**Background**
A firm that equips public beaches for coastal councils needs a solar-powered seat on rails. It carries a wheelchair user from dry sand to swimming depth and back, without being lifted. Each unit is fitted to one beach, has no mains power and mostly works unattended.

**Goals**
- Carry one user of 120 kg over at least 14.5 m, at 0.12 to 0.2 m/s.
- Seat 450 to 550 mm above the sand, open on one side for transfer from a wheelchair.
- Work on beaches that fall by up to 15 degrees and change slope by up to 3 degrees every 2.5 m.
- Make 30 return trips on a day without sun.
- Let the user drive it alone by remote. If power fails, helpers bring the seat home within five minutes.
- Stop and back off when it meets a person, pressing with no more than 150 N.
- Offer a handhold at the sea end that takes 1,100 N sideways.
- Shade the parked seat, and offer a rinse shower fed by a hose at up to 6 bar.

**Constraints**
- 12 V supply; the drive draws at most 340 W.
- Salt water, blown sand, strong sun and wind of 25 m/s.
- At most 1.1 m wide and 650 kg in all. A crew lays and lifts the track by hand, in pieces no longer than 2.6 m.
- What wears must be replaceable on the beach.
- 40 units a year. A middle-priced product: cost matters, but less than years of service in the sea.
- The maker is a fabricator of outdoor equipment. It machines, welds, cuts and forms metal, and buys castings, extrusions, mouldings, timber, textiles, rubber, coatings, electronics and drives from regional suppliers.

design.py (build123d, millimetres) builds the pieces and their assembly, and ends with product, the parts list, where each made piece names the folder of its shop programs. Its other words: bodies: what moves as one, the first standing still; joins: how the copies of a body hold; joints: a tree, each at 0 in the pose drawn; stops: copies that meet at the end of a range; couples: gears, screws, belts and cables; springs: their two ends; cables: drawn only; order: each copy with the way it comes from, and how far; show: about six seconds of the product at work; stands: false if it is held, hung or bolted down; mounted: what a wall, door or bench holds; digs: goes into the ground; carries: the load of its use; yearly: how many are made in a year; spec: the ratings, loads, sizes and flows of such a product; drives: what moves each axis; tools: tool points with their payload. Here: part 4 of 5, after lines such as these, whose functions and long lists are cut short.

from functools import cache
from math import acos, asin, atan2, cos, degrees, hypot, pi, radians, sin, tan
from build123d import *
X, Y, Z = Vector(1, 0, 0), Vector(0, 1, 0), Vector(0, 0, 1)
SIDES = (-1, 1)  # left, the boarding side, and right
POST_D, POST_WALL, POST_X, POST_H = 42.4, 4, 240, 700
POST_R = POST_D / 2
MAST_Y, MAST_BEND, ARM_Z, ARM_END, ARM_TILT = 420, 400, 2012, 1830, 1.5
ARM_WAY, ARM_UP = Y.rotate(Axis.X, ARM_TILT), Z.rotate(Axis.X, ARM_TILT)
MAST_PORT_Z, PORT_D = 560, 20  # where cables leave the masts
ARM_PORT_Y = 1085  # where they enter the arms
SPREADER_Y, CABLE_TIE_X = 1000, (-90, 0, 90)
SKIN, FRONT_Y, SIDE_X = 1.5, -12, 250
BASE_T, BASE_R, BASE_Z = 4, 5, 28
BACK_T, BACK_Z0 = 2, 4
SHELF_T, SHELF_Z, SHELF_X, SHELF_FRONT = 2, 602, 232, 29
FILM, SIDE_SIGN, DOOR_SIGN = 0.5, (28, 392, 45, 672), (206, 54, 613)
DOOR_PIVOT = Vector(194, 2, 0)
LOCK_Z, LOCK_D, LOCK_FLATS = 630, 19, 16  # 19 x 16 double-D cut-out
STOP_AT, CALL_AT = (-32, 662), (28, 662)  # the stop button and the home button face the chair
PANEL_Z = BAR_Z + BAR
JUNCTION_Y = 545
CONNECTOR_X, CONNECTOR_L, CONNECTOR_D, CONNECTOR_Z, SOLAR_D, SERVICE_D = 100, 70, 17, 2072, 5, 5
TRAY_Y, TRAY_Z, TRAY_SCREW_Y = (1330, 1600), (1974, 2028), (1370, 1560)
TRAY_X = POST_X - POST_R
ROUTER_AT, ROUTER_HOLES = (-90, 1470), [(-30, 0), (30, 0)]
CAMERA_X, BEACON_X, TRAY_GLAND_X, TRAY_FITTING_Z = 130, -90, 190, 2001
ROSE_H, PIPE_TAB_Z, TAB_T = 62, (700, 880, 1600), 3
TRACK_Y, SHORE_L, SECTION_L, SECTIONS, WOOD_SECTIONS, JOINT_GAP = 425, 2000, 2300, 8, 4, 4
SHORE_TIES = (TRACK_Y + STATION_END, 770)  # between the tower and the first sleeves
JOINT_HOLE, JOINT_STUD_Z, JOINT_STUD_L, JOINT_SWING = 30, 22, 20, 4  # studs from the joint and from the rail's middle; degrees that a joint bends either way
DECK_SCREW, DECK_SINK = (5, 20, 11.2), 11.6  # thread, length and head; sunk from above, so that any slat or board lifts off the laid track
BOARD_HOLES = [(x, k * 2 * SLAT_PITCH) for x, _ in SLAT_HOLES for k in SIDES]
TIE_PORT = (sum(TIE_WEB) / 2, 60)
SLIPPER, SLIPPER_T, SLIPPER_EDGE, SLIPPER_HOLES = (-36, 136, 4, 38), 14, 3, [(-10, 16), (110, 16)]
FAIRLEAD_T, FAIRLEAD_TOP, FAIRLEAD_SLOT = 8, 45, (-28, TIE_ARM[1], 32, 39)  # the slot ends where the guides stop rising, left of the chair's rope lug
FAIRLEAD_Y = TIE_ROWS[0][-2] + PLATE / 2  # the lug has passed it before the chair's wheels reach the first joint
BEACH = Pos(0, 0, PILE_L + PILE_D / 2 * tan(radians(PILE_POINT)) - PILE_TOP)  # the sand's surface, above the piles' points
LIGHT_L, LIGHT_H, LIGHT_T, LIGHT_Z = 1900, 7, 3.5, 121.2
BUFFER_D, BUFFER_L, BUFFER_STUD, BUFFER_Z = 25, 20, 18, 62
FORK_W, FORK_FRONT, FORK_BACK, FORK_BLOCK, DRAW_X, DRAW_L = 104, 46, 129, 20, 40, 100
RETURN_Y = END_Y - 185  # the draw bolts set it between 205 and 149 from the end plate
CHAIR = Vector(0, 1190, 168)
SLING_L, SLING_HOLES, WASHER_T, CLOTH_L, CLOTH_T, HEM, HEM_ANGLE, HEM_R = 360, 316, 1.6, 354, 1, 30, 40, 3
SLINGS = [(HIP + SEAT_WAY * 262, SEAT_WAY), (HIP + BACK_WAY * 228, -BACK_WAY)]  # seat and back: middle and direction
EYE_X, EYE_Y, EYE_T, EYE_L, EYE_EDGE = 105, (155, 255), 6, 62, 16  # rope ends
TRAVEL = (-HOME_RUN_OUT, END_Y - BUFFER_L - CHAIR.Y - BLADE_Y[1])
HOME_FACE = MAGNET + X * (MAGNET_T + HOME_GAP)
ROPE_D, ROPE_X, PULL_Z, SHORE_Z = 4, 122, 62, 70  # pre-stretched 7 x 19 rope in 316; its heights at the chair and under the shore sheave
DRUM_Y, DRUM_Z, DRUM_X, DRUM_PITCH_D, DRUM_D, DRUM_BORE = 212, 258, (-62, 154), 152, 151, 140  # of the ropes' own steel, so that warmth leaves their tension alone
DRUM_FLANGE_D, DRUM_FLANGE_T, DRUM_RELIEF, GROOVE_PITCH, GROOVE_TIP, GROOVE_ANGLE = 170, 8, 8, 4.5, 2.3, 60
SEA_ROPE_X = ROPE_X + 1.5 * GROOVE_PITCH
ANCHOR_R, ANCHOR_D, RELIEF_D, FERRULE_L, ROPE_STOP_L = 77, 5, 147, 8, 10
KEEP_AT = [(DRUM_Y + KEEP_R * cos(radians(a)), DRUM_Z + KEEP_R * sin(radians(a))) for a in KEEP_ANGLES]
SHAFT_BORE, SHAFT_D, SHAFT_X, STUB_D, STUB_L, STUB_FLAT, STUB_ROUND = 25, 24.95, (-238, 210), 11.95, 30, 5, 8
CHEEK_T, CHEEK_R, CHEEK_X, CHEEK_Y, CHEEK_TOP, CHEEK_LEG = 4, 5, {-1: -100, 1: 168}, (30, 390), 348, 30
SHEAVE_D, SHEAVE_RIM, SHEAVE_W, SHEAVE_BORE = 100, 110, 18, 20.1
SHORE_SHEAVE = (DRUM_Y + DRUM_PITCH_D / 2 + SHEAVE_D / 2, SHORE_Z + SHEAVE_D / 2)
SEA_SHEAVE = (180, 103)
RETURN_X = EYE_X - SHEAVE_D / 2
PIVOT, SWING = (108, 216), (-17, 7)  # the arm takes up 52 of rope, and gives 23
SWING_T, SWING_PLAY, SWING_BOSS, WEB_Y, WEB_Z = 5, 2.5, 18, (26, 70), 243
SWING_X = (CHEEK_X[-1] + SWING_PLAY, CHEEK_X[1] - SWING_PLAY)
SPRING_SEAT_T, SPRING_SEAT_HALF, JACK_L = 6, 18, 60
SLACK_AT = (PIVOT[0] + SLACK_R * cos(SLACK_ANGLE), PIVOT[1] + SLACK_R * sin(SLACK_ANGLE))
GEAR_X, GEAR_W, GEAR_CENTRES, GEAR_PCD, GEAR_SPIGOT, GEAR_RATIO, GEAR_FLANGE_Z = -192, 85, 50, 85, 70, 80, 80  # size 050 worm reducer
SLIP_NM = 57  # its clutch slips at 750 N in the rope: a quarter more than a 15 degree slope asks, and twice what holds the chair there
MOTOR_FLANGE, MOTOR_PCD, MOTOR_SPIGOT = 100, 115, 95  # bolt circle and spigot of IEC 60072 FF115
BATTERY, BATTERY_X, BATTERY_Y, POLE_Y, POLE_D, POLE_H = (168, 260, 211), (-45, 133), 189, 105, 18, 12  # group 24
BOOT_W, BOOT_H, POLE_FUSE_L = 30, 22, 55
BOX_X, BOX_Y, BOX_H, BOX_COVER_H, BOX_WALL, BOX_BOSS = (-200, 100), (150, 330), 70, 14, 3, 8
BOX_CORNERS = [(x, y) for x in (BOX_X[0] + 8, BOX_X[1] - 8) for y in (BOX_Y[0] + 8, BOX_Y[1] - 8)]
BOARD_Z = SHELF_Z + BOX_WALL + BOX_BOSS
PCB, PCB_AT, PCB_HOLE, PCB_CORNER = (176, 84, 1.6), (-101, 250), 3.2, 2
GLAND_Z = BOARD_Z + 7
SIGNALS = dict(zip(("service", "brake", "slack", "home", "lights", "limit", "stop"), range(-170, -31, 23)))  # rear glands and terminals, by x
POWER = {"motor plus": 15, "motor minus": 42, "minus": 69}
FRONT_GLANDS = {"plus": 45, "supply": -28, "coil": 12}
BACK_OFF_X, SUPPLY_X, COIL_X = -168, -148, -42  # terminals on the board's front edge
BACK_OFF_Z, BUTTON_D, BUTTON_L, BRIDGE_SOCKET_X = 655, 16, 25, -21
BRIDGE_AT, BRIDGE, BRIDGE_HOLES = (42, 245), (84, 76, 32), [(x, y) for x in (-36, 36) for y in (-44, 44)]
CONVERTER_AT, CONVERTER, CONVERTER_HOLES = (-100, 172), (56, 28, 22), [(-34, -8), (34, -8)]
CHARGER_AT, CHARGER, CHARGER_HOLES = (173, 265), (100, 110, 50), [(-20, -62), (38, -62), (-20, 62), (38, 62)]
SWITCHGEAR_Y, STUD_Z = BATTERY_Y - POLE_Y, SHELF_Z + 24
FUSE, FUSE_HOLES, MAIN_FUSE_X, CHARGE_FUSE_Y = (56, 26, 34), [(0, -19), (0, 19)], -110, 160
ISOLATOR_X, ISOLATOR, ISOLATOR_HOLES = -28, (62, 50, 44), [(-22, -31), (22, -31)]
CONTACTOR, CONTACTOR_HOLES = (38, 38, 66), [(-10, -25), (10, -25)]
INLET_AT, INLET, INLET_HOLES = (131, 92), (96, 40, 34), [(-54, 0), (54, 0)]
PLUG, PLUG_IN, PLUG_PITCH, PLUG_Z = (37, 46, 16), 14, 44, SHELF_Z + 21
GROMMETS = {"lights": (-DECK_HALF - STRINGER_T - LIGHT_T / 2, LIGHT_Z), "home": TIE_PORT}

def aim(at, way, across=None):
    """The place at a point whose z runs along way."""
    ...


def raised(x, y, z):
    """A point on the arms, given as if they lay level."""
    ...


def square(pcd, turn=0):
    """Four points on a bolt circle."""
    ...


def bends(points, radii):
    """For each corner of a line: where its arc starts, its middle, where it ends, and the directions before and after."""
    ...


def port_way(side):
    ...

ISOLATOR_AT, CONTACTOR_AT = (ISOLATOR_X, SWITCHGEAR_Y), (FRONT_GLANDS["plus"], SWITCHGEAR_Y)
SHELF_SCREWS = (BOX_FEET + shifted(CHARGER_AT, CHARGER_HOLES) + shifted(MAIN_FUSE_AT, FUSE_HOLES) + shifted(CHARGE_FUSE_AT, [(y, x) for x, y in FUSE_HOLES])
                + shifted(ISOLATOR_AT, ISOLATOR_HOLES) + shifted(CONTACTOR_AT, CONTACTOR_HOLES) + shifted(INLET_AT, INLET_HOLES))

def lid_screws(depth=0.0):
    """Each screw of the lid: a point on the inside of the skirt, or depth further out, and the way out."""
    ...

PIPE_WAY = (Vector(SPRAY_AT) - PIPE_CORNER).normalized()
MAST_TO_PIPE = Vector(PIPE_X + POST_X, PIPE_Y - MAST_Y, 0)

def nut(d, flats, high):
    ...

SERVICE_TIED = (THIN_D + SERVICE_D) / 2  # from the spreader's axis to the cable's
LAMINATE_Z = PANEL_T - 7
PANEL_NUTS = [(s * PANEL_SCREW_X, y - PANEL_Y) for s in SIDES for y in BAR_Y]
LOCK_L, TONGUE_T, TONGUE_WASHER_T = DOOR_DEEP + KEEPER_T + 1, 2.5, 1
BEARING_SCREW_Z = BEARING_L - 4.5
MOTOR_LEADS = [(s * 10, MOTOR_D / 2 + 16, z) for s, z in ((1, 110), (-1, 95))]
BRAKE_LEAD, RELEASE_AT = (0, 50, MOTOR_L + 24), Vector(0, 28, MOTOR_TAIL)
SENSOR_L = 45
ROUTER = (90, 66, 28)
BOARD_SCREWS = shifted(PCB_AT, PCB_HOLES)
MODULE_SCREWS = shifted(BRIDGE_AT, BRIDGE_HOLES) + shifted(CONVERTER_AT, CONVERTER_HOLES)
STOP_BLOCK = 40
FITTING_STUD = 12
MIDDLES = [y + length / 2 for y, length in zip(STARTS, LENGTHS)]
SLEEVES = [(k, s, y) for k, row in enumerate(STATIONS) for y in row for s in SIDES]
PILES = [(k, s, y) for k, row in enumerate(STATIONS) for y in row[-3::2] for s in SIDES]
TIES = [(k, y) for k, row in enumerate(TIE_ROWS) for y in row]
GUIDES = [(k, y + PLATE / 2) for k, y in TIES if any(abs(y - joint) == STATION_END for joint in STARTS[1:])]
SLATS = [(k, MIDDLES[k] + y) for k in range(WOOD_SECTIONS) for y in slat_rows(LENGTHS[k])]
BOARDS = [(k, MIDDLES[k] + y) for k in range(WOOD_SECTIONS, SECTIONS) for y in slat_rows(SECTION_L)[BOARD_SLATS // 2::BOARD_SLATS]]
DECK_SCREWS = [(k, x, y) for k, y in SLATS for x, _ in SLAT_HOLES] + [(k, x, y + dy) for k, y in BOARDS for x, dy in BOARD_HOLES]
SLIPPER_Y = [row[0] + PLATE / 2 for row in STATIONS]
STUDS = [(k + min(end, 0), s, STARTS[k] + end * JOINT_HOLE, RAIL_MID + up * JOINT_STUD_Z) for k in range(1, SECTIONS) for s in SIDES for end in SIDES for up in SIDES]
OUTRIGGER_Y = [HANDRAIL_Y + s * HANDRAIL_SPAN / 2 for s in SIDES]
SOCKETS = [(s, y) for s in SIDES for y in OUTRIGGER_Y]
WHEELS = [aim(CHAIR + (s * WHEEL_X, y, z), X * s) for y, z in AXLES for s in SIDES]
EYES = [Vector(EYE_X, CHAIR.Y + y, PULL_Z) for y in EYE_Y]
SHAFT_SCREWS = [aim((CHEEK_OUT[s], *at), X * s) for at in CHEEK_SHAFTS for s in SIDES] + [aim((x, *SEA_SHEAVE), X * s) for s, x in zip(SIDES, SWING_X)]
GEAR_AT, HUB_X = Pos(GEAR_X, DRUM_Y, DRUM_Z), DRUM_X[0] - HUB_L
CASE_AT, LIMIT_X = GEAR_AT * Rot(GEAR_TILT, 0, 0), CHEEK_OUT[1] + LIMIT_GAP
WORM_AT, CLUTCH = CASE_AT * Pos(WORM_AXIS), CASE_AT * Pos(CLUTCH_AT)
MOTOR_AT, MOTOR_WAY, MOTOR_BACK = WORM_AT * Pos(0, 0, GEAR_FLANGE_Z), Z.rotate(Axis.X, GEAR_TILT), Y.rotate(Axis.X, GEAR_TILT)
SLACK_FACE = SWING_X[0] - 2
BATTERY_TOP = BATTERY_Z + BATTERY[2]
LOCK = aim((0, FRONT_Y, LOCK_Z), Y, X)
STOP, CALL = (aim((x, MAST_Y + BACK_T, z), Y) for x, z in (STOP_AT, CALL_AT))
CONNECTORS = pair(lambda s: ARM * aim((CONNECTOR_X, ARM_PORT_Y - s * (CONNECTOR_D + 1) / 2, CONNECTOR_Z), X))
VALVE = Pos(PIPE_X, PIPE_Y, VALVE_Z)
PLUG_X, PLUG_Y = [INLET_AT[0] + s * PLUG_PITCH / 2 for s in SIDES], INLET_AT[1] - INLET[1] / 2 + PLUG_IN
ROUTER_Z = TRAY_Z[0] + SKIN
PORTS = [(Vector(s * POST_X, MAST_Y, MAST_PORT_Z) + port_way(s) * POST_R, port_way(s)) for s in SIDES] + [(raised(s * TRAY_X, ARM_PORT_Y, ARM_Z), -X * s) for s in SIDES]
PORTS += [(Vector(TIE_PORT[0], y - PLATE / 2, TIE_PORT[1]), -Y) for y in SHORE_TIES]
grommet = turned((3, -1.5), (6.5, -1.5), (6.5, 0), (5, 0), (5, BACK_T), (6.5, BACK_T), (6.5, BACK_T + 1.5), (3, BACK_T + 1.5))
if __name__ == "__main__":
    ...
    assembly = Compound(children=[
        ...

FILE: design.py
        BEACH * STOP * Pos(0, 0, -BACK_T - 5) * nut(22, 27, 5),  # Stop nut-1
        *[BEACH * aim((x, MAST_Y, z), Y) * grommet for x, z in GROMMETS.values()],  # Grommet
    ])


# ---- The product
def copies(name, *numbers):
    return [f"{name}-{n}" for n in numbers]


def every(name, count):
    return copies(name, *range(1, count + 1))


def of_section(name, items, k):
    """The copies of one track section."""
    return [f"{name}-{n}" for n, item in enumerate(items, 1) if item[0] == k]


def put(names, way=None, travel=60, **more):
    step = {"put": [names] if isinstance(names, str) else list(names), **more}
    return step if way is None else {**step, "from": list(way), "travel": travel}


def both(left, right, travel=60, inside=False):
    """A step on each side, from outside or from between them."""
    return [put(names, X * (-s if inside else s), travel) for s, names in zip(SIDES, (left, right))]


def group(name, steps, way=None, travel=60, **more):
    return [{"group": name, "steps": steps}, put("@" + name, way, travel, **more)]


def made(folder, material, finish=None, **more):
    return {"folder": folder, "material": material, "finish": finish or "stainless steel", **more}


def a4(name):
    return {"bought": name, "material": MARINE, "finish": "stainless steel"}


def bought(name, material, finish, grams, *threads, **more):
    return {"bought": name, "material": material, "finish": finish, "grams": grams, **({"threads": list(threads)} if threads else {}), **more}


def thread(male, d, pitch, start, way, length):
    return {"male": male, "d": d, "pitch": pitch, "from": list(Vector(start)), "to": list(Vector(start) + way * length)}


TOWER, MARINE, ACETAL, BRONZE, ALLOY = "stainless steel 304", "stainless steel 316", "acetal (POM)", "phosphor bronze", "aluminium 6063-T6"
PV = "framed solar panel 36 V 250 W"
REDUCER = f"worm reducer size 050, 80:1, hollow shaft 25, oil filled, with lip seals, cone slip clutch set to {SLIP_NM} N m and release lever"  # as in gate drives
MOTOR = "permanent-magnet DC motor 12 V 250 W 28 A 1500 rpm with spring-applied 24 V 2 N m brake, hand release and crank socket"
FLANGE_BEARING = "flange bearing UCFL205, thermoplastic housing with steel bolt sleeves, sealed stainless insert"
LIMIT = "geared limit switch 40:1 with four cams and pulse output, 24 V, IP66, hollow shaft 12"
CAM_LOCK = "quarter-turn cam lock 19 x 16, keyed"
BALL_VALVE = "ball valve with 15 mm press end and 1/2 inch hose tail"
BOX = "polycarbonate enclosure 300 x 180 x 84, IP66, with cover gasket and brass inserts"

PIECES = {
    **{name: made(name.lower().replace(" ", "_").replace("-", ""), TOWER) for name in (
        "Base pan", "Door post", "Left mast", "Right mast", "Left brace", "Right brace", "Stand-off", "Spreader", "Back panel", "Shelf", "Top frame", "Keeper", "Side panel", "Door",
        "Panel bar", "Service tray", "Mast tab", "Left cheek", "Right cheek", "Tension arm", "Spring seat", "Spring spigot", "Jack cup", "Torque arm", "Battery tray", "Battery clamp")},
    "Spring": made("spring", TOWER),
    **{name: made(name.lower().replace(" ", "_"), MARINE) for name in (
        "Track lug", "Lug shim", "Shower pipe", "Shore rail", "Rail", "End rail", "Shore stringer", "Stringer", "Tie", "Fishplate", "Sleeve", "Pile", "Buffer bracket", "Sensor tab", "Outrigger",
        "Outrigger lug", "Handrail socket", "Handrail", "End plate", "Fork plate", "Fork block", "Return pin", "Hoop top", "Hoop runner", "Cross tube", "Armrest", "Footrest", "Wheel plate", "Rope lug",
        "Scraper bracket", "Sling cradle", "Sling rail", "Drum", "Drum flange", "Hub", "Drum shaft", "Cheek shaft", "Swing shaft", "Torque spacer")},
    **{name: made(name.lower().replace(" ", "_"), ACETAL, "black plastic") for name in ("Wheel", "Roller", "Rope roller", "Rope guide", "Fairlead")},
    "Scraper": made("scraper", "rubber EPDM", "black rubber"),
    "Sheave": made("sheave", ACETAL, "black plastic"),  # a bearing grade with solid lubricant
    "Lid": made("lid", "ASA", "#0b1218 plastic"),
    "Side sign": made("side_sign", "PET", "#e9ebe6 plastic"),
    "Door sign": made("door_sign", "PET", "#e9ebe6 plastic"),
    "Pile cover": made("pile_cover", "HDPE", "#f2a900 plastic"),  # a UV-stabilised grade, as in the deck boards
    "Slat": made("slat", "pine", "pine"),  # pressure treated before it is cut
    "Deck board": made("deck_board", "HDPE", "white plastic"),
    "Slipper": made("slipper", "HDPE", "black plastic"),
    "Cloth": made("cloth", "fabric", "#b39b72 plastic"),
    "Hem tape": made("hem_tape", "fabric", "#b39b72 plastic"),
    "Control board": made("control_board", "FR4", "green plastic"),
    **{name: a4(size) for size, names in {  # Screws in winch, chair and door that have no locking nut are set with threadlocker.
        "ISO7380 M4x6": ("Tray screw",), "ISO7380 M4x8": ("Side screw", "Lid screw", "Shelf screw", "Router screw", "Pile cover screw", "Scraper screw"), "ISO7380 M4x10": ("Tongue screw", "Magnet screw"),
        "ISO7380 M6x45": ("Sling screw",), "ISO7380 M8x20": ("Joint bolt",), "ISO7380 M8x55": ("Socket bolt",), f"ISO10642 M{DECK_SCREW[0]}x{DECK_SCREW[1]}": ("Deck screw",),
        "TAPPING 4.2x13": ("Top screw", "Slipper screw", "Guide screw", "Fairlead screw"), f"STUD M8x{JOINT_STUD_L}": ("Joint stud",), "ISO4032 M8": ("Lug nut",), "ISO4032 M10": ("Jack nut",),
        "ISO4762 M4x50": ("Limit screw",), "ISO4762 M6x12": ("Foot screw", "Battery tray screw", "Panel screw"), "ISO4762 M6x65": ("Bar bolt",),
        "ISO4762 M6x16": ("Clamp screw",), "ISO4762 M8x16": ("Reducer screw", "Hub screw", "Spigot bolt"), "ISO4762 M8x20": ("Shaft screw", "Motor screw"), "ISO4762 M8x60": ("Torque bolt",),
        "ISO4017 M6x20": ("Eye bolt",), "ISO4017 M10x30": ("Bearing bolt",), "ISO4017 M10x40": ("Return bolt",), f"ISO4017 M10x{DRAW_L}": ("Draw bolt",), f"ISO4017 M10x{JACK_L}": ("Jack bolt",),
        "ISO4026 M6x6": ("Insert screw",), "ISO4026 M8x10": ("Sleeve screw", "Hub set screw"), "ISO4035 M5": ("Pan nut",), "ISO4035 M8": ("Sleeve nut",), "ISO7089 M6": ("Sling washer",),
        "ISO7040 M5": ("Pivot nut",), "ISO7040 M6": ("Bar nut", "Eye nut", "Buffer nut"), "ISO7040 M8": ("Joint nut", "Torque nut", "Socket nut"),
        "ISO7040 M10": ("Axle nut", "Bearing nut", "Return nut", "Draw nut"),
        "ISO7045 M3x8": ("Board screw", "Module screw"), "ISO7045 M4x25": ("Cover screw",)}.items() for name in names},
    **{name: {**a4(f"CLINCH M{d}"), "material": "stainless steel 420"}
       for name, d in (("Foot nut", 6), ("Battery tray nut", 6), ("Shelf nut", 4), ("Lid nut", 4))},
    "Saddle": bought("saddle spacer 25 x 11 for 42.4 tube", "PA6-GF30", "black plastic", 7),
    "Door washer": {"bought": "NYLON M6"},
    "Gland": {"bought": "GLAND M12"},
    "Gland nut": bought("gland lock nut M12 x 1.5", "PA6", "light grey plastic", 1, thread(False, 12, 1.5, (0, 0, 0), Z, 5)),
    "Axle": bought("shoulder screw ISO 7379 12 x 16, M10, A4", MARINE, "stainless steel", 39, thread(True, 10, 1.5, (0, 0, 0), -Z, 16)),
    "Door pivot": bought("shoulder screw 6 x 6, M5, A4", MARINE, "stainless steel", 4, thread(True, 5, 0.8, (0, 0, 0), -Z, 9.5)),

    "Reducer key": bought("parallel key DIN 6885 A 8 x 7 x 63", MARINE, "stainless steel", 27),
    "Hub key": bought("parallel key DIN 6885 A 8 x 7 x 25", MARINE, "stainless steel", 10),
    "Wheel bush": bought("filled polymer plain bush 12 x 14 x 15 for sea water", "PPS-GF40", "dark grey plastic", 1),  # a bearing compound that doesn't swell
    "Pivot bush": bought("filled polymer flanged bush 20 x 23 x 9", "PPS-GF40", "dark grey plastic", 2),  # the same compound
    "Limit spacer": bought("spacer tube 10 x 4.3 x 40", MARINE, "stainless steel", 20),
    "Bar plug": bought("ribbed plug for 25 x 25 tube", "HDPE", "black plastic", 3),
    "Port grommet": bought("ribbed push-in grommet 14 x 20", "rubber EPDM", "black rubber", 2),
    "Tube plug": bought("ribbed plug for 42.4 tube", "HDPE", "dark grey plastic", 8),
    "Foot plug": bought("ribbed plug with drain hole for 42.4 tube", "HDPE", "dark grey plastic", 8),
    "Sling plug": bought("ribbed plug for 20 x 4 tube", "HDPE", "black plastic", 2),
    "Brace plug": bought("ribbed plug for 20 x 1.5 tube", "HDPE", "black plastic", 2),
    "Grommet": bought("grommet 6 x 10 x 2", "rubber EPDM", "black rubber", 1),
    "Slot trim": bought("edge trim for 2 mm sheet, 0.9 m", "rubber EPDM", "black rubber", 35),
    "Hatch trim": bought("edge trim with sealing lip for 2 mm sheet, 1.5 m", "rubber EPDM", "black rubber", 140),
    "Buffer": bought("rubber buffer 25 x 20 with stainless M6 x 18 stud", "rubber EPDM", "black rubber", 20, thread(True, 6, 1, (0, 0, 0), -Z, BUFFER_STUD)),
    "Rope eye": bought("swage eye terminal for 4 mm wire rope", MARINE, "stainless steel", 24),
    "Rope ferrule": bought("swage stop sleeve for 4 mm wire rope", MARINE, "stainless steel", 3),
    "Rope stop": bought("screw-on stop for 4 mm wire rope", MARINE, "stainless steel", 11),  # behind three dead turns; the sea rope is drawn through it as the ropes bed in
    "Hand crank": bought("emergency crank with 8 mm hexagon key", MARINE, "stainless steel", 250),
    "Solar connector": bought("MC4 plug and socket for 4 mm2 solar cable, IP67", "PC", "black plastic", 18),
    "Cable tie": bought("cable tie 4.8 wide, UV resistant", "PA6", "black plastic", 1, flexible=True),
    "Lock barrel": bought(CAM_LOCK, "zinc", "black plastic", 35, thread(True, LOCK_D, 1, (0, 0, 0), Z, LOCK_L - 0.3)),
    "Lock plug": bought(CAM_LOCK, "zinc", "dark grey plastic", 20, thread(False, 4, 0.7, (0, 0, LOCK_L + TONGUE_T - 0.2), -Z, 12)),
    "Lock tongue": bought("cam lock tongue 39 long, square 8", MARINE, "stainless steel", 14),
    "Tongue washer": bought("wide washer ISO 7093 M4, 4.3 x 12 x 1", MARINE, "stainless steel", 1),
    "Lock nut": bought("thin nut M19 x 1", MARINE, "stainless steel", 5, thread(False, LOCK_D, 1, (0, 0, 0), Z, 4)),
    "Panel frame": bought(PV, ALLOY, "#e6e4d8 paint", 3300, *[thread(False, 6, 1, (*at, 0), Z, 12) for at in PANEL_NUTS]),
    "Panel backsheet": bought(PV, "PET", "#e4d9b8 plastic", 2500),
    "Panel cells": bought(PV, "glass", "#14203c plastic", 13000),
    "Junction box": bought(PV, "PC", "black plastic", 250),
    "Router": bought("LTE router 9-30 V 5 W with camera port and switched output, IP65", ALLOY, "grey paint", 220, *[thread(False, 4, 0.7, (*at, 0), Z, 8) for at in ROUTER_HOLES]),
    "Camera": bought("network camera 24 V 3 W, IP67, M12 stud", ALLOY, "white paint", 120, thread(True, 12, 1, (0, 0, 0), -Z, FITTING_STUD)),
    "Beacon": bought("flashing beacon with LED and sounder 24 V 3 W, IP67, M12 stud", "PC", "orange plastic", 60, thread(True, 12, 1, (0, 0, 0), -Z, FITTING_STUD)),
    "Fitting nut": bought("thin nut M12 x 1", MARINE, "stainless steel", 4, thread(False, 12, 1, (0, 0, 0), Z, 4)),
    "Sensor nut": bought("thin nut M12 x 1", MARINE, "stainless steel", 4, thread(False, 12, 1, (0, 0, 0), Z, 4)),
    **{name: bought(kind + ", 24 V, IP68", MARINE, "stainless steel", 28, thread(True, 12, 1, (0, 0, 0), -Z, SENSOR_L - 6))
       for name, kind in (("Slack sensor", "inductive sensor M12 x 1, 4 mm range on all metals"), ("Home sensor", "magnetic sensor M12 x 1, 40 mm range with its actuator"))},
    "Home magnet": bought("ferrite actuator 20 x 6.5 for a magnetic sensor, sealed in plastic, with screw hole", "PBT-GF30", "black plastic", 9),
    "Shower rose": bought("shower rose with 15 mm press end", MARINE, "stainless steel", 110),
    "Valve body": bought(BALL_VALVE, MARINE, "stainless steel", 170),
    "Valve lever": bought(BALL_VALVE, MARINE, "stainless steel", 40),
    "Light strip": bought("LED strip 24 V 2 W in silicone sleeve, IP68, with sealed plugs", "silicone", "white plastic", 65),
    "Bearing housing": bought(FLANGE_BEARING, "PBT-GF30", "white plastic", 110),
    "Bearing insert": bought(FLANGE_BEARING, "stainless steel 420", "steel", 190, thread(False, 6, 1, (0, SHAFT_BORE / 2, BEARING_SCREW_Z), Y, 4.5)),
    "Reducer case": bought(REDUCER, "aluminium A380", "#2f5f9e paint", 1650, *[thread(False, 8, 1.25, (GEAR_W / 2, y, z), -X, 14) for y, z in square(GEAR_PCD)],
                           *[thread(False, 8, 1.25, (x, y + GEAR_CENTRES, GEAR_FLANGE_Z), -Z, 12) for x, y in square(MOTOR_PCD)]),
    "Reducer wheel": bought(REDUCER, BRONZE, "bronze", 450),
    "Reducer hub": bought(REDUCER, "steel C45", "steel", 950),
    "Clutch lever": bought(REDUCER, "mild steel S235", "red paint", 70),
    "Reducer worm": bought(REDUCER, "case-hardening steel 16MnCr5", "steel", 380),
    "Reducer bearing": bought(REDUCER, "bearing steel 100Cr6", "steel", 190),
    "Worm bearing": bought(REDUCER, "bearing steel 100Cr6", "steel", 80),
    "Motor case": bought(MOTOR, "mild steel S235", "black paint", 2700),
    "Motor armature": bought(MOTOR, "steel C45", "copper", 1900),
    "Motor brake": bought(MOTOR, "mild steel S235", "dark grey paint", 800),
    "Brake lever": bought(MOTOR, "mild steel S235", "red paint", 35),
    "Limit switch case": bought(LIMIT, "PA6-GF30", "yellow plastic", 220),
    "Limit switch rotor": bought(LIMIT, MARINE, "stainless steel", 70),
    "Battery": bought("sealed AGM lead-acid battery 12 V 75 Ah, group 24", "ABS", "dark grey plastic", 22500),
    "Pole fuse": bought("pole clamp with terminal fuse 58 V 60 A, in a rubber cover", "rubber EPDM", "red rubber", 110),
    "Pole boot": bought("pole clamp in a rubber cover", "rubber EPDM", "black rubber", 60),
    "Battery plug": bought("keyed two-pole battery plug 50 A", "PC", "grey plastic", 35),
    "Battery socket": bought("twin keyed two-pole battery socket 50 A, in parallel, for surface mounting", "PC", "black plastic", 160),
    **{name: bought("push button 16 mm, one NO contact 24 V 2 A, IP67", "PA6-GF30", "blue plastic", 12, thread(True, BUTTON_D, 1, (0, 0, 0), -Z, 12)) for name in ("Back-off button", "Home button")},
    "Button nut": bought("thin nut M16 x 1", "PA6-GF30", "black plastic", 1, thread(False, BUTTON_D, 1, (0, 0, 0), Z, 3)),
    "Control box": bought(BOX, "PC", "light grey plastic", 480, *[thread(False, 3, 0.5, (*at, BOX_WALL + BOX_BOSS), -Z, BOX_BOSS) for at in BOARD_SCREWS + MODULE_SCREWS],
                          *[thread(False, 4, 0.7, (*at, BOX_H), -Z, 14) for at in BOX_CORNERS]),
    "Box cover": bought(BOX + ", its cover", "PC", "clear", 230),
    "Motor driver": bought("H-bridge motor driver 12 V 60 A with ramps and current output", ALLOY, "black paint", 260),
    "Converter": bought("DC-DC converter 12 to 24 V 3 A, input from 9 V, with input fuse", ALLOY, "aluminium", 70),
    "Charge controller": bought("MPPT solar charge controller 100 V, 12 V 20 A", "PC", "blue plastic", 650),
    "Main fuse": bought("fuse holder with bolt-down fuse 32 V 50 A", "PA6-GF30", "black plastic", 60),
    "Charge fuse": bought("fuse holder with bolt-down fuse 32 V 30 A", "PA6-GF30", "black plastic", 60),
    "Isolator": bought("battery isolator switch 48 V 100 A", "PA6-GF30", "red plastic", 170),
    "Contactor": bought("DC contactor 80 A, coil 24 V 5 W", "PA6-GF30", "dark grey plastic", 190),
    "Remote": bought("waterproof two-button remote control 868 MHz", "ABS", "blue plastic", 45),
    "Stop button": bought("emergency stop button 22 mm, one NC contact 24 V 2 A, IP67", "PA6-GF30", "red plastic", 45, thread(True, 22, 1.5, (0, 0, 0), -Z, 14)),
    "Stop nut": bought("ring nut M22 x 1.5", "PA6-GF30", "black plastic", 2, thread(False, 22, 1.5, (0, 0, 0), Z, 5)),
}

MASTS, BRACES, CHEEKS = ["Left mast-1", "Right mast-1"], ["Left brace-1", "Right brace-1"], ["Left cheek-1", "Right cheek-1"]
RAILS = [every("Shore rail", 2)] + [copies("Rail", 2 * k - 1, 2 * k) for k in range(1, SECTIONS - 1)] + [every("End rail", 2)]
STRINGERS = [every("Shore stringer", 2)] + [copies("Stringer", 2 * k - 1, 2 * k) for k in range(1, SECTIONS)]
ROLLING = every("Wheel", 4) + every("Roller", 4)
ROLLING_BODIES = [name.lower().replace("-", " ") for name in ROLLING]
MAST_TABS, POSTS = every("Mast tab", len(PIPE_TAB_Z)), every("Door post", 2) + MASTS
PANEL_PARTS = ["Panel frame-1", "Panel backsheet-1", "Panel cells-1", "Junction box-1"]
CHAIR_FRAME = [*every("Hoop top", 2), *every("Hoop runner", 2), *every("Cross tube", 5), "Armrest-1", "Footrest-1", *every("Wheel plate", 2), "Rope lug-1", *every("Scraper bracket", 4), *every("Sling cradle", 8)]
END_BOARD, END_BOARD_SCREWS = f"Deck board-{len(BOARDS)}", every("Deck screw", len(DECK_SCREWS))[-len(BOARD_HOLES):]  # the hatch over the return sheave
SWING_SCREWS = copies("Shaft screw", len(SHAFT_SCREWS) - 1, len(SHAFT_SCREWS))

BODIES = {
    "frame": [],
    "carriage": [*CHAIR_FRAME, *every("Sling rail", 4), *every("Sling plug", 8), *every("Cloth", 2), *every("Hem tape", 4), *every("Sling washer", 8), *every("Sling screw", 8),
                 *every("Axle", 8), *every("Axle nut", 8), *every("Rope eye", 2), *every("Eye bolt", 2), *every("Eye nut", 2), *every("Scraper", 4), *every("Scraper screw", 8), "Home magnet-1", "Magnet screw-1"],
    **{body: [name, f"Wheel bush-{n}"] for n, (body, name) in enumerate(zip(ROLLING_BODIES, ROLLING), 1)},
    "drum": ["Drum-1", *every("Drum flange", 2), "Rope ferrule-1", "Rope stop-1", "Hub-1", *every("Hub screw", 4), "Hub set screw-1", "Drum shaft-1", "Reducer key-1", "Hub key-1", *every("Bearing insert", 2),
             *every("Insert screw", 2), "Reducer hub-1", "Limit switch rotor-1"],
    "worm wheel": ["Reducer wheel-1"],
    "rotor": ["Motor armature-1", "Reducer worm-1"],
    "tension arm": ["Tension arm-1", *every("Pivot bush", 2), "Swing shaft-1", *SWING_SCREWS, *every("Spring spigot", 2), *every("Spigot bolt", 2)],
    **{body: [f"Sheave-{n}"] for n, body in enumerate(("shore sheave", "sea sheave", "return sheave"), 1)},
    **{f"rope roller {n}": [f"Rope roller-{n}"] for n in (1, 2)},
    **{f"connector {n}": [f"Solar connector-{n}"] for n in (1, 2)},
    "brake release": ["Brake lever-1"],
    "clutch release": ["Clutch lever-1"],
    "door": ["Door-1", "Door sign-1", "Lock barrel-1", "Lock nut-1"],
    "lock": ["Lock plug-1", "Lock tongue-1", "Tongue washer-1", "Tongue screw-1"],
    "valve": ["Valve lever-1"],
}

# All welds are TIG. Tower and track sections are too long for the passivating bath: their seams are pickled with paste.
WELDS = [(a, b) for a in ("Base pan-1", "Shelf-1", "Top frame-1") for b in (*POSTS, "Back panel-1")] + [("Keeper-1", "Top frame-1")]
for n, (mast_copy, brace_copy, cheek_copy) in enumerate(zip(MASTS, BRACES, CHEEKS), 1):
    WELDS += [(mast_copy, b) for b in ("Back panel-1", "Spreader-1", brace_copy, f"Track lug-{n}")] + [(f"Track lug-{n}", "Back panel-1"), (f"Track lug-{n}", brace_copy), (f"Spring seat-{n}", cheek_copy)]
    WELDS += [(a, b) for a in copies("Stand-off", n, n + 2) for b in (mast_copy, brace_copy)]
    WELDS += [(f"Buffer bracket-{n}", RAILS[0][n - 1]), (f"Fork plate-{n}", "Fork block-1"), ("End plate-1", RAILS[-1][n - 1]), (f"Drum flange-{n}", "Drum-1")]
    WELDS += [(f"Hoop runner-{n}", b) for b in (f"Hoop top-{n}", "Footrest-1", *copies("Cross tube", 1, 2))] + [(f"Hoop top-{n}", b) for b in copies("Cross tube", 3, 4, 5) + every("Sling cradle", 8)[n - 1::2]]
    WELDS += [(f"Wheel plate-{n}", b) for b in copies("Cross tube", 1, 2) + copies("Scraper bracket", n, n + 2)] + [(name, RAILS[0][n - 1]) for name in copies("Lug nut", 2 * n - 1, 2 * n)]
WELDS += [(a, b) for a in MAST_TABS for b in (MASTS[0], "Shower pipe-1")]
WELDS += [("Armrest-1", "Hoop top-2"), ("Rope lug-1", "Wheel plate-2"), ("Sensor tab-1", STRINGERS[0][0])]
# These nuts lengthen a tapped hole, and are tacked while a screw holds the two threads in step.
WELDS += [("Pan nut-1", "Base pan-1")] + [(f"Sleeve nut-{n}", name) for n, name in enumerate([f"Sleeve-{SLEEVES.index(at) + 1}" for at in PILES], 1)]
WELDS += [(f"Tie-{n}", b) for n, (k, _) in enumerate(TIES, 1) for b in RAILS[k] + STRINGERS[k]]
WELDS += [(f"Sleeve-{n}", RAILS[k][s > 0]) for n, (k, s, _) in enumerate(SLEEVES, 1)]
WELDS += [(f"Joint stud-{n}", RAILS[k][s > 0]) for n, (k, s, _, _) in enumerate(STUDS, 1)]  # from inside the channel, and dressed flush
for n, (s, y) in enumerate(SOCKETS):
    beam = f"Outrigger-{OUTRIGGER_Y.index(y) + 1}"
    WELDS += [(f"Outrigger lug-{n + 1}", beam), (f"Outrigger lug-{n + 1}", RAILS[-1][s > 0]), (f"Handrail socket-{n + 1}", beam)]

JOINS = [[a, b, "weld"] for a, b in WELDS]
JOINS += [[f"Wheel bush-{n}", name, "press"] for n, name in enumerate(ROLLING, 1)]  # shut in between wheel plate and axle head
JOINS += [[name, holder, "press"] for names, holder in ((every("Foot nut", 4), "Base pan-1"), (every("Shelf nut", len(SHELF_SCREWS)), "Shelf-1"), (every("Lid nut", 6), "Top frame-1"),
                                                        (copies("Battery tray nut", 1, 3), CHEEKS[0]), (copies("Battery tray nut", 2, 4), CHEEKS[1])) for name in names]
JOINS += [[f"{plug}-{n}", name, "press"] for plug, tubes in (("Foot plug", POSTS), ("Brace plug", BRACES)) for n, name in enumerate(tubes, 1)]
JOINS += [[name, "Tension arm-1", "press"] for name in every("Pivot bush", 2)] + [[f"Tube plug-{n}", name, "press"] for n, name in enumerate(MASTS + every("Door post", 2), 1)]
JOINS += [[f"Port grommet-{n}", name, "press"] for n, name in enumerate([*MASTS, *MASTS, "Tie-1", "Tie-2"], 1)]
JOINS += [[f"{plug}-{n + 1}", f"{tube}-{n // 2 + 1}", "press"] for plug, tube, count in (("Bar plug", "Panel bar", 4), ("Sling plug", "Sling rail", 8)) for n in range(count)]
JOINS += [[name, "Panel backsheet-1", "glue"] for name in ("Panel cells-1", "Junction box-1")]
JOINS += [["Door sign-1", "Door-1", "glue"]] + [[f"Side sign-{n}", f"Side panel-{n}", "glue"] for n in (1, 2)] + [[f"Light strip-{k + 1}", STRINGERS[k][0], "glue"] for k in range(SECTIONS)]  # with marine sealant
JOINS += [[name, "Shower pipe-1", "crimp"] for name in ("Shower rose-1", "Valve body-1")] + [[name, "Back panel-1", "snap"] for name in every("Grommet", 2)]
JOINS += [["Slot trim-1", "Shelf-1", "snap"], ["Hatch trim-1", "Top frame-1", "snap"]]  # a steel core grips the sheet's edge
JOINS += [["Remote-1", "Shelf-1", "rests"], ["Hand crank-1", "Base pan-1", "rests"]] + [[name, "Battery tray-1", "rests"] for name in every("Battery", 2)]
JOINS += [[f"{cover}-{n}", f"Battery-{n}", "clamp"] for cover in ("Pole fuse", "Pole boot") for n in (1, 2)] + [[name, "Battery socket-1", "press"] for name in every("Battery plug", 2)]
JOINS += [[f"Cloth-{(n + 1) // 2}", f"Hem tape-{n}", "sew"] for n in range(1, 5)] + [[name, "Spreader-1", "tie"] for name in every("Cable tie", len(CABLE_TIE_X))]


def sited(at):
    """A point whose height is given above the sand."""
    return list(BEACH.position + Vector(at))


def on_motor(at):
    return (MOTOR_AT * Pos(at)).position


def hinge(name, on, at, axis, **more):
    return {"name": name, "type": "hinge", "on": on, "moves": name, "at": sited(at), "axis": list(axis), **more}


def floating(name, on, x, at, left, right):
    """A guide sheave turns on its shaft, and runs along it between left and right."""
    return {**hinge(f"{name} sheave", on, (x, *at), X), "type": "turn-slide", "range": [left + SHEAVE_W / 2 - x, right - SHEAVE_W / 2 - x]}


PIVOT_TO_POST = Vector(POST_X, 0, 0) - DOOR_PIVOT
DOOR_SWING = 180 + degrees(atan2(PIVOT_TO_POST.Y, PIVOT_TO_POST.X) - asin((POST_R + FILM + DOOR_PIVOT.Y - FRONT_Y) / PIVOT_TO_POST.length))
FLOATING = [floating("shore", "frame", ROPE_X, SHORE_SHEAVE, CHEEK_X[-1], CHEEK_X[1]), floating("sea", "tension arm", SEA_ROPE_X, SEA_SHEAVE, SWING_X[0] + SWING_T, SWING_X[1] - SWING_T)]
JOINTS = [
    {"name": "travel", "type": "slide", "on": "frame", "moves": "carriage", "at": sited(CHAIR), "axis": list(Y), "range": list(TRAVEL)},
    hinge("drum", "frame", (ROPE_X, DRUM_Y, DRUM_Z), X),
    hinge("worm wheel", "frame", GEAR_AT.position, X),
    hinge("rotor", "frame", MOTOR_AT.position, MOTOR_WAY),
    hinge("tension arm", "frame", (0, *PIVOT), X, range=list(SWING), holds_by="load"),  # 330 N in the sea rope balance its springs
    *FLOATING,
    hinge("return sheave", "frame", (RETURN_X, RETURN_Y, PULL_Z), Z),
    *[hinge(body, "carriage", place.position, X) for body, place in zip(ROLLING_BODIES, WHEELS)],
    *[hinge(f"rope roller {n}", "frame", (sum(DRUM_X) / 2, *at), X) for n, at in enumerate(KEEP_AT, 1)],
    hinge("brake release", "frame", on_motor(RELEASE_AT), MOTOR_WAY, range=[0, 90], holds_by=["Brake lever-1", "Motor brake-1"]),
    hinge("clutch release", "frame", CLUTCH.position, MOTOR_BACK, range=[0, 90], holds_by=["Clutch lever-1", "Reducer case-1"]),
    *[hinge(f"connector {n}", "frame", place.position, X, slack=True) for n, place in enumerate(CONNECTORS, 1)],  # they hang in the panel's leads
    hinge("door", "frame", DOOR_PIVOT + Z * BASE_Z, Z, range=[0, round(DOOR_SWING, 1)], after={"lock": 90}, holds_by="hand"),
    hinge("lock", "door", LOCK.position, Y, range=[0, 90], holds_by=["Lock plug-1", "Lock barrel-1"]),
    hinge("valve", "frame", VALVE.position, X, range=[0, 90], holds_by=["Valve lever-1", "Valve body-1"]),
]


def per_mm(d):
    """Degrees that a wheel of diameter d turns for a millimetre of travel."""
    return 360 / (pi * d)


COUPLES = [
    {"follows": "drum", "drive": "travel", "ratio": -per_mm(DRUM_PITCH_D), "cable": True},
    {"follows": "worm wheel", "drive": "drum", "ratio": 1, "between": ["Reducer wheel-1", "Reducer hub-1"], "unit": True},  # while the clutch is shut
    {"follows": "rotor", "drive": "worm wheel", "ratio": GEAR_RATIO, "between": ["Reducer worm-1", "Reducer wheel-1"], "unit": True},
    {"follows": "return sheave", "drive": "travel", "ratio": per_mm(SHEAVE_D), "cable": True},
]


def cable(d, colour, *points, radii=None):
    """A cable along straights, with bends of a little over three diameters."""
    points = [Vector(p) for p in points]
    marks = [(points[0], points[1] - points[0])]
    for start, _, end, before, after in bends(points, radii or [3.2 * d] * len(points)):
        marks += [(start, before), (end, after)]
    marks += [(points[-1], points[-1] - points[-2])]
    return {"d": d, "finish": colour + " rubber", "through": [["frame", sited(at), list(way.normalized())] for at, way in marks]}


def rope(anchor, start, end, *run):
    """From its ferrule or stop through the drum's flange, along the groove from start to end, and on by the run: body, point and direction."""
    r, steps, hand = DRUM_PITCH_D / 2, round(abs(end - start) / GROOVE_PITCH * 8), 1 if end > start else -1
    marks = [("drum", (x, DRUM_Y + ANCHOR_R, DRUM_Z), X * hand) for x in (anchor, DRUM_X[hand < 0] + hand * DRUM_FLANGE_T)]
    for k in (0.15, *range(1, steps + 1)):
        x = start + (end - start) * k / steps
        a = 2 * pi * (ROPE_X - x) / GROOVE_PITCH
        marks.append(("drum", (x, DRUM_Y + r * cos(a), DRUM_Z + r * sin(a)), Vector(GROOVE_PITCH / (2 * pi), r * sin(a), -r * cos(a)) * hand))
    return {"d": ROPE_D, "finish": "stainless steel", "through": [[body, sited(at), list(way.normalized())] for body, at, way in (*marks, *run)]}


def round_sheave(name, on, centre, before, after):
    """A quarter turn of rope on a sheave."""
    r, centre = SHEAVE_D / 2, Vector(centre)
    return [(on, centre - after * r, before), (f"{name} sheave", centre + (before - after).normalized() * r, before + after), (on, centre + before * r, after)]


FAIRLEAD_ROPE = Vector(FAIRLEAD_SLOT[1] - ROPE_D / 2, FAIRLEAD_Y + FAIRLEAD_T / 2, FAIRLEAD_SLOT[3] - ROPE_D / 2)  # the sea rope in the fairlead, with the chair at home


def sagged(y):
    """Where the sea rope, on its way out, lies on a slipper."""
    run = Vector(RETURN_X - SHEAVE_D / 2 - FAIRLEAD_ROPE.X, RETURN_Y - FAIRLEAD_ROPE.Y, 0)
    return "frame", Vector(FAIRLEAD_ROPE.X, FAIRLEAD_ROPE.Y, SLIPPER[3] + ROPE_D / 2) + run * ((y - FAIRLEAD_ROPE.Y) / run.Y), run


def signal(name, d, drop_y, *points, **more):
    """From the board's rear edge, through its gland and down the shelf's slot."""
    x = SIGNALS[name]
    return cable(d, "grey", (x, PCB_AT[1] + PCB[1] / 2, GLAND_Z), (x, drop_y, GLAND_Z), (x, drop_y, Vector(points[0]).Z), *points, **more)


def power(name, colour, *points):
    x = POWER[name]
    return cable(POWER_D, colour, (x, BRIDGE_AT[1] + BRIDGE[1] / 2, GLAND_Z), (x, POWER_Y, GLAND_Z), (x, POWER_Y, Vector(points[0]).Z), *points)


def in_mast(side, aside):
    """Where a cable turns inside a mast, aside from its axis: at the port, and at the top."""
    at = Vector(side * POST_X, MAST_Y, MAST_PORT_Z) + aside
    return at, raised(at.X, at.Y, ARM_Z - aside.Y)


def solar_leads(s):
    """The panel's own lead to its connector, and the one from there down the mast."""
    low, high = in_mast(1, Vector(s * 2.5, -s * 2.5, 0))
    out, r, z = low + port_way(1) * (66 - 6 * s), 3.2 * SOLAR_D, ARM_Z + s * 2.5
    box, y, drop = raised(20 + s * 25, JUNCTION_Y + 50, PANEL_Z + LAMINATE_Z - 12), ARM_PORT_Y - s * (CONNECTOR_D + 1) / 2, CONNECTOR_X + CONNECTOR_L + r + 4 + s * 3
    own = cable(SOLAR_D, "black", box, box + ARM_WAY * 60, raised(s * 12, y, CONNECTOR_Z), raised(CONNECTOR_X + 5, y, CONNECTOR_Z), radii=[100, 40])
    down = cable(SOLAR_D, "black", raised(CONNECTOR_X + CONNECTOR_L - 5, y, CONNECTOR_Z), raised(drop, y, CONNECTOR_Z), raised(drop, ARM_PORT_Y, z), raised(high.X, ARM_PORT_Y, z), high, low, out,
                 (out.X, out.Y, STUD_Z), (out.X, CHARGER_AT[1] + CHARGER[1] / 2, STUD_Z), radii=[r, r, r, MAST_BEND, r, r, r])
    own["through"][-1][0] = down["through"][0][0] = f"connector {1 + (s > 0)}"
    return [own, down]


def battery_leads(x, plug_x):
    """Bolted on before the battery goes in: from the covered poles, round the shelf's front edge, to its plug."""
    rear, aside = PLUG_Y - PLUG[1], x - BOOT_W / 2 - 21
    to_plug = lambda start, y, end: [(start, y, POLE_Z), (end, y, PLUG_Z), (end, rear, PLUG_Z)]
    return [cable(POWER_D, "red", (x, BATTERY_Y - POLE_Y - BOOT_W / 2, POLE_Z), *to_plug(x, 12, plug_x + 8)),
            cable(POWER_D, "black", (x - BOOT_W / 2, MINUS_Y, POLE_Z), (aside, MINUS_Y, POLE_Z), *to_plug(aside, 4, plug_x - 8))]


POWER_D, POWER_Y, SIGNAL_Y = 6, 372, 400
POLE_Z, INLET_REAR = BATTERY_TOP + POLE_H, INLET_AT[1] + INLET[1] / 2
MINUS_Y = BATTERY_Y + POLE_Y
SERVICE_LOW, SERVICE_HIGH = in_mast(-1, Vector(-7, 7, 0))
BOARD_FRONT, BRIDGE_FRONT = PCB_AT[1] - PCB[1] / 2, BRIDGE_AT[1] - BRIDGE[1] / 2
LIGHT_X = GROMMETS["lights"][0]

# Supply rails
#   Panel: 24 V nominal (36 V and 7 A at peak power), by two 4 mm2 leads in the right mast to the charge controller, and on through the 30 A fuse to the battery socket.
#   12 V, 150 Ah from two batteries, each with a 60 A fuse on its pole and a plug in the twin socket: 50 A fuse, isolator, contactor, H-bridge, motor (28 A rated, 45 A limit; the board caps the H-bridge's draw at 315 W), all in 6 mm2.
#   24 V, 3 A from the converter, which hangs behind the isolator on 6 mm2: control board, and from it 3.3 V, 0.1 A for the processor and the radio.
#   A third core brings the battery's voltage from behind the converter's fuse. Under 12 V at rest the board refuses to go out and calls for service; it always lets the chair come home.
# Outputs of the board, each a transistor with a diode
#   Contactor coil 0.2 A (cable "coil"), in series with the stop button ("stop") and the limit switch's overtravel contact ("limit"): either cuts the motor.
#   The hold-to-run button in the box's front ("back-off") bridges the overtravel contact alone; the end cam then allows only the way back.
#   Brake 0.5 A ("brake"), fed from behind the same contacts, so that it closes with the contactor open.
#   Without power: isolator off, one helper takes the chair, another throws the reducer's clutch lever, and the chair is pushed home. Brake lever and crank inch it with the worm holding.
#   Track lights 0.7 A ("lights"), switched in the plus lead behind a fuse of their own and limited to 0.95 A; on a short the processor turns them off, and the drive keeps its supply.
#   Router, camera and beacon 0.5 A ("service"), and the two sensors, each behind a fuse of their own. Speed and direction go to the H-bridge, and its current comes back.
# Inputs: drum pulses and the two end cams ("limit"), the home sensor ("home"), the tension arm's sensor ("slack"), the stop chain, the battery, and the remote by radio.
#   The hold-to-run home button beside the stop button (a third core in "stop") fetches the chair without a remote.
# Obstacles: 1 A is 30 N at the chair. On a rise of 3 A over the last half second's mean, or if the drum's pulses lag, the board stops and goes 150 mm back. The clutch caps the pull without it.
CABLES = [
    rope(DRUM_X[0] - FERRULE_L, ROPE_X - 38 * GROOVE_PITCH, ROPE_X, *round_sheave("shore", "frame", (ROPE_X, *SHORE_SHEAVE), -Z, Y), ("carriage", EYES[0] - Y * EYE_L, Y)),
    rope(DRUM_X[1] + ROPE_STOP_L, ROPE_X + 5 * GROOVE_PITCH, SEA_ROPE_X, *round_sheave("sea", "tension arm", (SEA_ROPE_X, *SEA_SHEAVE), -Z, Y),
         ("frame", FAIRLEAD_ROPE, Y), sagged(SLIPPER_Y[1]), sagged(SLIPPER_Y[-1]),
         *round_sheave("return", "frame", (RETURN_X, RETURN_Y, PULL_Z), Y, X), *round_sheave("return", "frame", (RETURN_X, RETURN_Y, PULL_Z), X, -Y)[1:], ("carriage", EYES[1] + Y * EYE_L, -Y)),
    *solar_leads(-1), *solar_leads(1),
    *[lead for x, plug_x in zip(BATTERY_X, PLUG_X) for lead in battery_leads(x, plug_x)],
    cable(POWER_D, "red", (100, INLET_AT[1] + 8, SHELF_Z + INLET[2]), *[(x, y, STUD_Z + 32) for x, y in ((100, INLET_AT[1] + 8), (72, 124), (MAIN_FUSE_X - 18, 124), (MAIN_FUSE_X - 18, SWITCHGEAR_Y))],
          (MAIN_FUSE_X - 18, SWITCHGEAR_Y, SHELF_Z + FUSE[2])),
    cable(POWER_D, "red", (MAIN_FUSE_X + FUSE[0] / 2, SWITCHGEAR_Y, STUD_Z), (ISOLATOR_X - ISOLATOR[0] / 2, SWITCHGEAR_Y, STUD_Z)),
    cable(POWER_D, "red", (ISOLATOR_X + ISOLATOR[0] / 2, SWITCHGEAR_Y, STUD_Z), (CONTACTOR_AT[0] - CONTACTOR[0] / 2, SWITCHGEAR_Y, STUD_Z)),
    cable(POWER_D, "red", (CONTACTOR_AT[0], SWITCHGEAR_Y + CONTACTOR[1] / 2, GLAND_Z), (CONTACTOR_AT[0], BRIDGE_FRONT, GLAND_Z)),
    cable(POWER_D, "black", *[(x, y, GLAND_Z) for x, y in ((POWER["minus"], BRIDGE_AT[1] + BRIDGE[1] / 2), (POWER["minus"], POWER_Y), (BOX_X[1] + 12, POWER_Y), (BOX_X[1] + 12, INLET_REAR))]),
    *[power(name, colour, (out.X, POWER_Y, out.Z), out, on_motor(at)) for name, colour, at in zip(POWER, ("red", "black"), MOTOR_LEADS) for out in [on_motor(at) + MOTOR_BACK * 25]],
    cable(SOLAR_D, "red", (BATTERY_X[1], CHARGER_AT[1] - CHARGER[1] / 2, STUD_Z), (BATTERY_X[1], CHARGE_FUSE_Y + FUSE[0] / 2, STUD_Z)),
    cable(SOLAR_D, "red", (BATTERY_X[1], CHARGE_FUSE_Y - FUSE[0] / 2, STUD_Z), (BATTERY_X[1], INLET_REAR, STUD_Z)),
    cable(SOLAR_D, "black", (CHARGER_AT[0] - 8, CHARGER_AT[1] - CHARGER[1] / 2, STUD_Z), (CHARGER_AT[0] - 8, INLET_REAR, STUD_Z)),
    cable(POWER_D, "red", (ISOLATOR_X, SWITCHGEAR_Y + ISOLATOR[1] / 2, GLAND_Z), (ISOLATOR_X, CONVERTER_AT[1] + 2, GLAND_Z), (CONVERTER_AT[0] + CONVERTER[0] / 2, CONVERTER_AT[1] + 2, GLAND_Z)),
    cable(3, "black", (POWER["motor plus"], BRIDGE_FRONT, STUD_Z + 3), (POWER["motor plus"], CONVERTER_AT[1] + 6, STUD_Z + 3), (CONVERTER_AT[0] + CONVERTER[0] / 2, CONVERTER_AT[1] + 6, STUD_Z + 3)),
    cable(4, "grey", (CONVERTER_AT[0] - CONVERTER[0] / 2, CONVERTER_AT[1] + 6, GLAND_Z), (SUPPLY_X, CONVERTER_AT[1] + 6, GLAND_Z), (SUPPLY_X, BOARD_FRONT, GLAND_Z)),
    cable(4, "grey", *[(x, y, GLAND_Z) for x, y in ((COIL_X, BOARD_FRONT), (COIL_X, BOARD_FRONT - 14), (FRONT_GLANDS["coil"], BOX_Y[0] + 22), (FRONT_GLANDS["coil"], SWITCHGEAR_Y + 12),
                                                  (CONTACTOR_AT[0] - CONTACTOR[0] / 2, SWITCHGEAR_Y + 12))]),
    cable(4, "grey", *[(x, BRIDGE_AT[1], z) for x, z in ((BRIDGE_SOCKET_X, GLAND_Z), (BRIDGE_SOCKET_X, BOARD_Z + 47), (BRIDGE_AT[0] - 30, BOARD_Z + 47), (BRIDGE_AT[0] - 30, BOARD_Z + BRIDGE[2]))]),
    cable(4, "grey", *[(BACK_OFF_X, y, z) for y, z in ((BOX_Y[0] + BUTTON_L, BACK_OFF_Z), (BOARD_FRONT - 18, BACK_OFF_Z), (BOARD_FRONT - 18, GLAND_Z), (BOARD_FRONT, GLAND_Z))]),
    signal("service", SERVICE_D, POWER_Y, SERVICE_LOW + port_way(-1) * 66, SERVICE_LOW, SERVICE_HIGH, raised(SERVICE_HIGH.X, ARM_PORT_Y, ARM_Z), raised(30 - TRAY_X, ARM_PORT_Y, ARM_Z),
           *[raised(x, SPREADER_Y + SERVICE_TIED, ARM_Z) for x in (CABLE_TIE_X[0] - 40, CABLE_TIE_X[-1] + 40)], *[raised(TRAY_GLAND_X, y, TRAY_FITTING_Z) for y in (ARM_PORT_Y - 25, ROUTER_AT[1])],
           *[raised(x, ROUTER_AT[1], ROUTER_Z + 15) for x in (0, ROUTER_AT[0] + ROUTER[0] / 2)], radii=[16] * 4 + [MAST_BEND] + [16] * 7),
    *[cable(4, "black", *[raised(ROUTER_AT[0] + dx, ROUTER_AT[1] + y, ROUTER_Z + 15) for y in (ROUTER[1] / 2, 55)],
            *[raised(x, TRAY_Y[1] - y, TRAY_FITTING_Z) for y in (35, FITTING_STUD)]) for dx, x in ((30, CAMERA_X), (-25, BEACON_X))],

    signal("brake", 4, SIGNAL_Y, *[(out.X, y, out.Z) for out in [on_motor(BRAKE_LEAD) + MOTOR_BACK * 20] for y in (POWER_Y - 50, out.Y)], on_motor(BRAKE_LEAD)),
    signal("slack", 4, POWER_Y + 10, (SLACK_FACE - SENSOR_L - 30, POWER_Y - 30, SLACK_AT[1]), (SLACK_FACE - SENSOR_L - 30, *SLACK_AT), (SLACK_FACE - SENSOR_L, *SLACK_AT)),
    cable(4, "grey", (SIGNALS["home"], PCB_AT[1] + PCB[1] / 2, GLAND_Z), *[(x, SIGNAL_Y + 3, z) for x, z in ((SIGNALS["home"], GLAND_Z), (SIGNALS["home"], 420), (TIE_PORT[0], 360), TIE_PORT)],
          (TIE_PORT[0], SHORE_TIES[1] + 20, TIE_PORT[1]), HOME_FACE + (SENSOR_L + 30, -40, 0), HOME_FACE + X * (SENSOR_L + 30), HOME_FACE + X * SENSOR_L),
    cable(3, "grey", (SIGNALS["lights"], PCB_AT[1] + PCB[1] / 2, GLAND_Z), *[(x, SIGNAL_Y, z) for x, z in ((SIGNALS["lights"], GLAND_Z), (SIGNALS["lights"], 240), (LIGHT_X, 180), (LIGHT_X, LIGHT_Z))],
          (LIGHT_X, MIDDLES[0] - LIGHT_L / 2, LIGHT_Z)),
    *[cable(3, "grey", (LIGHT_X, a + LIGHT_L / 2, LIGHT_Z), (LIGHT_X, b - LIGHT_L / 2, LIGHT_Z)) for a, b in zip(MIDDLES, MIDDLES[1:])],
    signal("limit", 6, POWER_Y + 14, (LIMIT_X + 15, POWER_Y, 410), (LIMIT_X + 15, POWER_Y, DRUM_Z), (LIMIT_X + 15, DRUM_Y + 40, DRUM_Z)),
    signal("stop", 4, POWER_Y - 5, (STOP_AT[0], MAST_Y + BACK_T - STOP_BLOCK, STOP_AT[1])),
    cable(3, "grey", STOP.position + (10.5, 5 - BUTTON_L, 0), CALL.position + (0.5 - BUTTON_D / 2, 5 - BUTTON_L, 0)),
]


def section_steps(k):
    """Welds one track section and decks it. What wears goes in between the stringers from above, and comes out that way on the beach."""
    sleeves, nuts, guides = of_section("Sleeve", SLEEVES, k), of_section("Sleeve nut", PILES, k), [n for n, at in enumerate(GUIDES, 1) if at[0] == k]
    studs = [[f"Joint stud-{n}" for n, at in enumerate(STUDS, 1) if at[:2] == (k, s)] for s in SIDES]
    steps = [put(of_section("Tie", TIES, k)), put(RAILS[k], Z, 120), *both(*studs, 30), put(STRINGERS[k], Z, 60), *both(sleeves[::2], sleeves[1::2]), *both(nuts[::2], nuts[1::2], 20)]
    if k == 0:
        steps += [put(every("Buffer bracket", 2), -Y, 500), *both(copies("Lug nut", 1, 2), copies("Lug nut", 3, 4), 40, inside=True), put("Sensor tab-1", -Z, 120)]
    if k == SECTIONS - 1:
        steps += [put("End plate-1", Y), put(every("Outrigger", 2), -Z), put(every("Outrigger lug", 4), Z, 150), *both(copies("Handrail socket", 1, 2), copies("Handrail socket", 3, 4))]
    steps += [put(f"Light strip-{k + 1}", -Y, SECTION_L), put(f"Slipper-{k + 1}", path=[[0, 20, 0], [-45, 0, 0], [0, 0, 140]]), put(copies("Slipper screw", 2 * k + 1, 2 * k + 2), -Y, 30),
              put(copies("Rope guide", *guides), path=[[0, 20, 0], [-40, 0, 0], [0, 0, 80]]), put([f"Guide screw-{2 * n - m}" for n in guides for m in (1, 0)], -Y, 30)]
    if k == 0:
        steps += [put(copies("Buffer", 1, 2), Y, 30), put(copies("Buffer nut", 1, 2), -Y, 30), put("Home sensor-1", X, 40), put("Sensor nut-2", X, 30), put(copies("Port grommet", 5, 6), -Y, 20)]
        steps += [put("Fairlead-1", path=[[0, 20, 0], [-45, 0, 0], [0, 0, 140]]), put(every("Fairlead screw", 2), -Y, 30)]
    deck, screws = of_section("Slat", SLATS, k) + of_section("Deck board", BOARDS, k), of_section("Deck screw", DECK_SCREWS, k)
    return steps + END_STEPS * (k == SECTIONS - 1) + [put([name for name in deck if name != END_BOARD], Z), put([name for name in screws if name not in END_BOARD_SCREWS], Z, 30)]


def laying_steps(k):
    """Lowers a section into line, and fishes it to the one before, all from outside. Any section lifts out again by itself."""
    nuts = copies("Joint nut", *range(8 * k - 7, 8 * k + 1))
    return [*group(f"section {k + 1}", section_steps(k), Z, 200), *both(f"Fishplate-{2 * k - 1}", f"Fishplate-{2 * k}", 30), *both(nuts[:4], nuts[4:], 20)]


def cheek_steps(n):
    s = SIDES[n - 1]
    return [put(CHEEKS[n - 1]), put(f"Spring seat-{n}", -X * s), put(copies("Battery tray nut", n, n + 2), -Z, 20),
            put([f"Bearing housing-{n}", f"Bearing insert-{n}"], X * s),
            put(copies("Bearing bolt", 2 * n - 1, 2 * n), -X * s), put(copies("Bearing nut", 2 * n - 1, 2 * n), X * s)]


def spring_steps(n):
    """The spring slides in at its free length, while nothing stands into its room. Both bolts follow."""
    return [*group(f"spring {n}", [put(f"Jack cup-{n}"), put(f"Spring-{n}", Z, 20), put(f"Spring spigot-{n}", Z, 20)], -Y), put(f"Spigot bolt-{n}", Z, 20),
            *group(f"jack {n}", [put(f"Jack bolt-{n}"), put(f"Jack nut-{n}", Z, JACK_L)], -Z, JACK_L)]


def sling_steps(n, name):
    rails, normal = copies("Sling rail", 2 * n - 1, 2 * n), X.cross(SLINGS[n - 1][1])
    plugs, washers = (copies(piece, *range(4 * n - 3, 4 * n + 1)) for piece in ("Sling plug", "Sling washer"))
    ways = [SLINGS[n - 1][1] * s for s in SIDES]
    return group(name, [put(f"Cloth-{n}"), put(copies("Hem tape", 2 * n - 1, 2 * n), -normal, 30), put(rails, ways[1], SLING_L), put(plugs[::2], ways[0], 30), put(plugs[1::2], ways[1], 30), *both(washers[::2], washers[1::2], 20)], normal, 150)


TOWER_STEPS = [
    put("Base pan-1"), put([*every("Foot nut", 4), "Pan nut-1"], -Z, 30), put("Door post-1", (-1, -1, 0)), put("Door post-2", (1, -1, 0)),
    *group("shelf", [put("Shelf-1"), put(every("Shelf nut", len(SHELF_SCREWS)), -Z, 20)], Z, 150),
    *group("top frame", [put("Top frame-1"), *[put(f"Lid nut-{n}", -out, 20) for n, (_, out) in enumerate(lid_screws(), 1)]], Z), put("Keeper-1", -Y),
    put(MASTS[0], (-1, 1, 0), 100), put(MASTS[1], (1, 1, 0), 100), put("Back panel-1", Y), put(every("Track lug", 2), Y, 100), put(every("Stand-off", 4), Y, 100),
    put(MAST_TABS, MAST_TO_PIPE.normalized()), put(BRACES, Y, 900), put("Spreader-1", ARM_WAY, 900), put("Shower pipe-1", (1, 0.6, -0.3), 120),
    put("Shower rose-1", PIPE_WAY), put(["Valve body-1", "Valve lever-1"], -Z, 25), put(every("Tube plug", 2), ARM_WAY), put(copies("Tube plug", 3, 4), Z), put(every("Foot plug", 4) + every("Brace plug", 2), -Z, 30),
    put(every("Grommet", 2), Y, 20), put("Slot trim-1", Z, 20), *[put(f"Port grommet-{n}", way, 20) for n, (_, way) in enumerate(PORTS[:4], 1)],
]
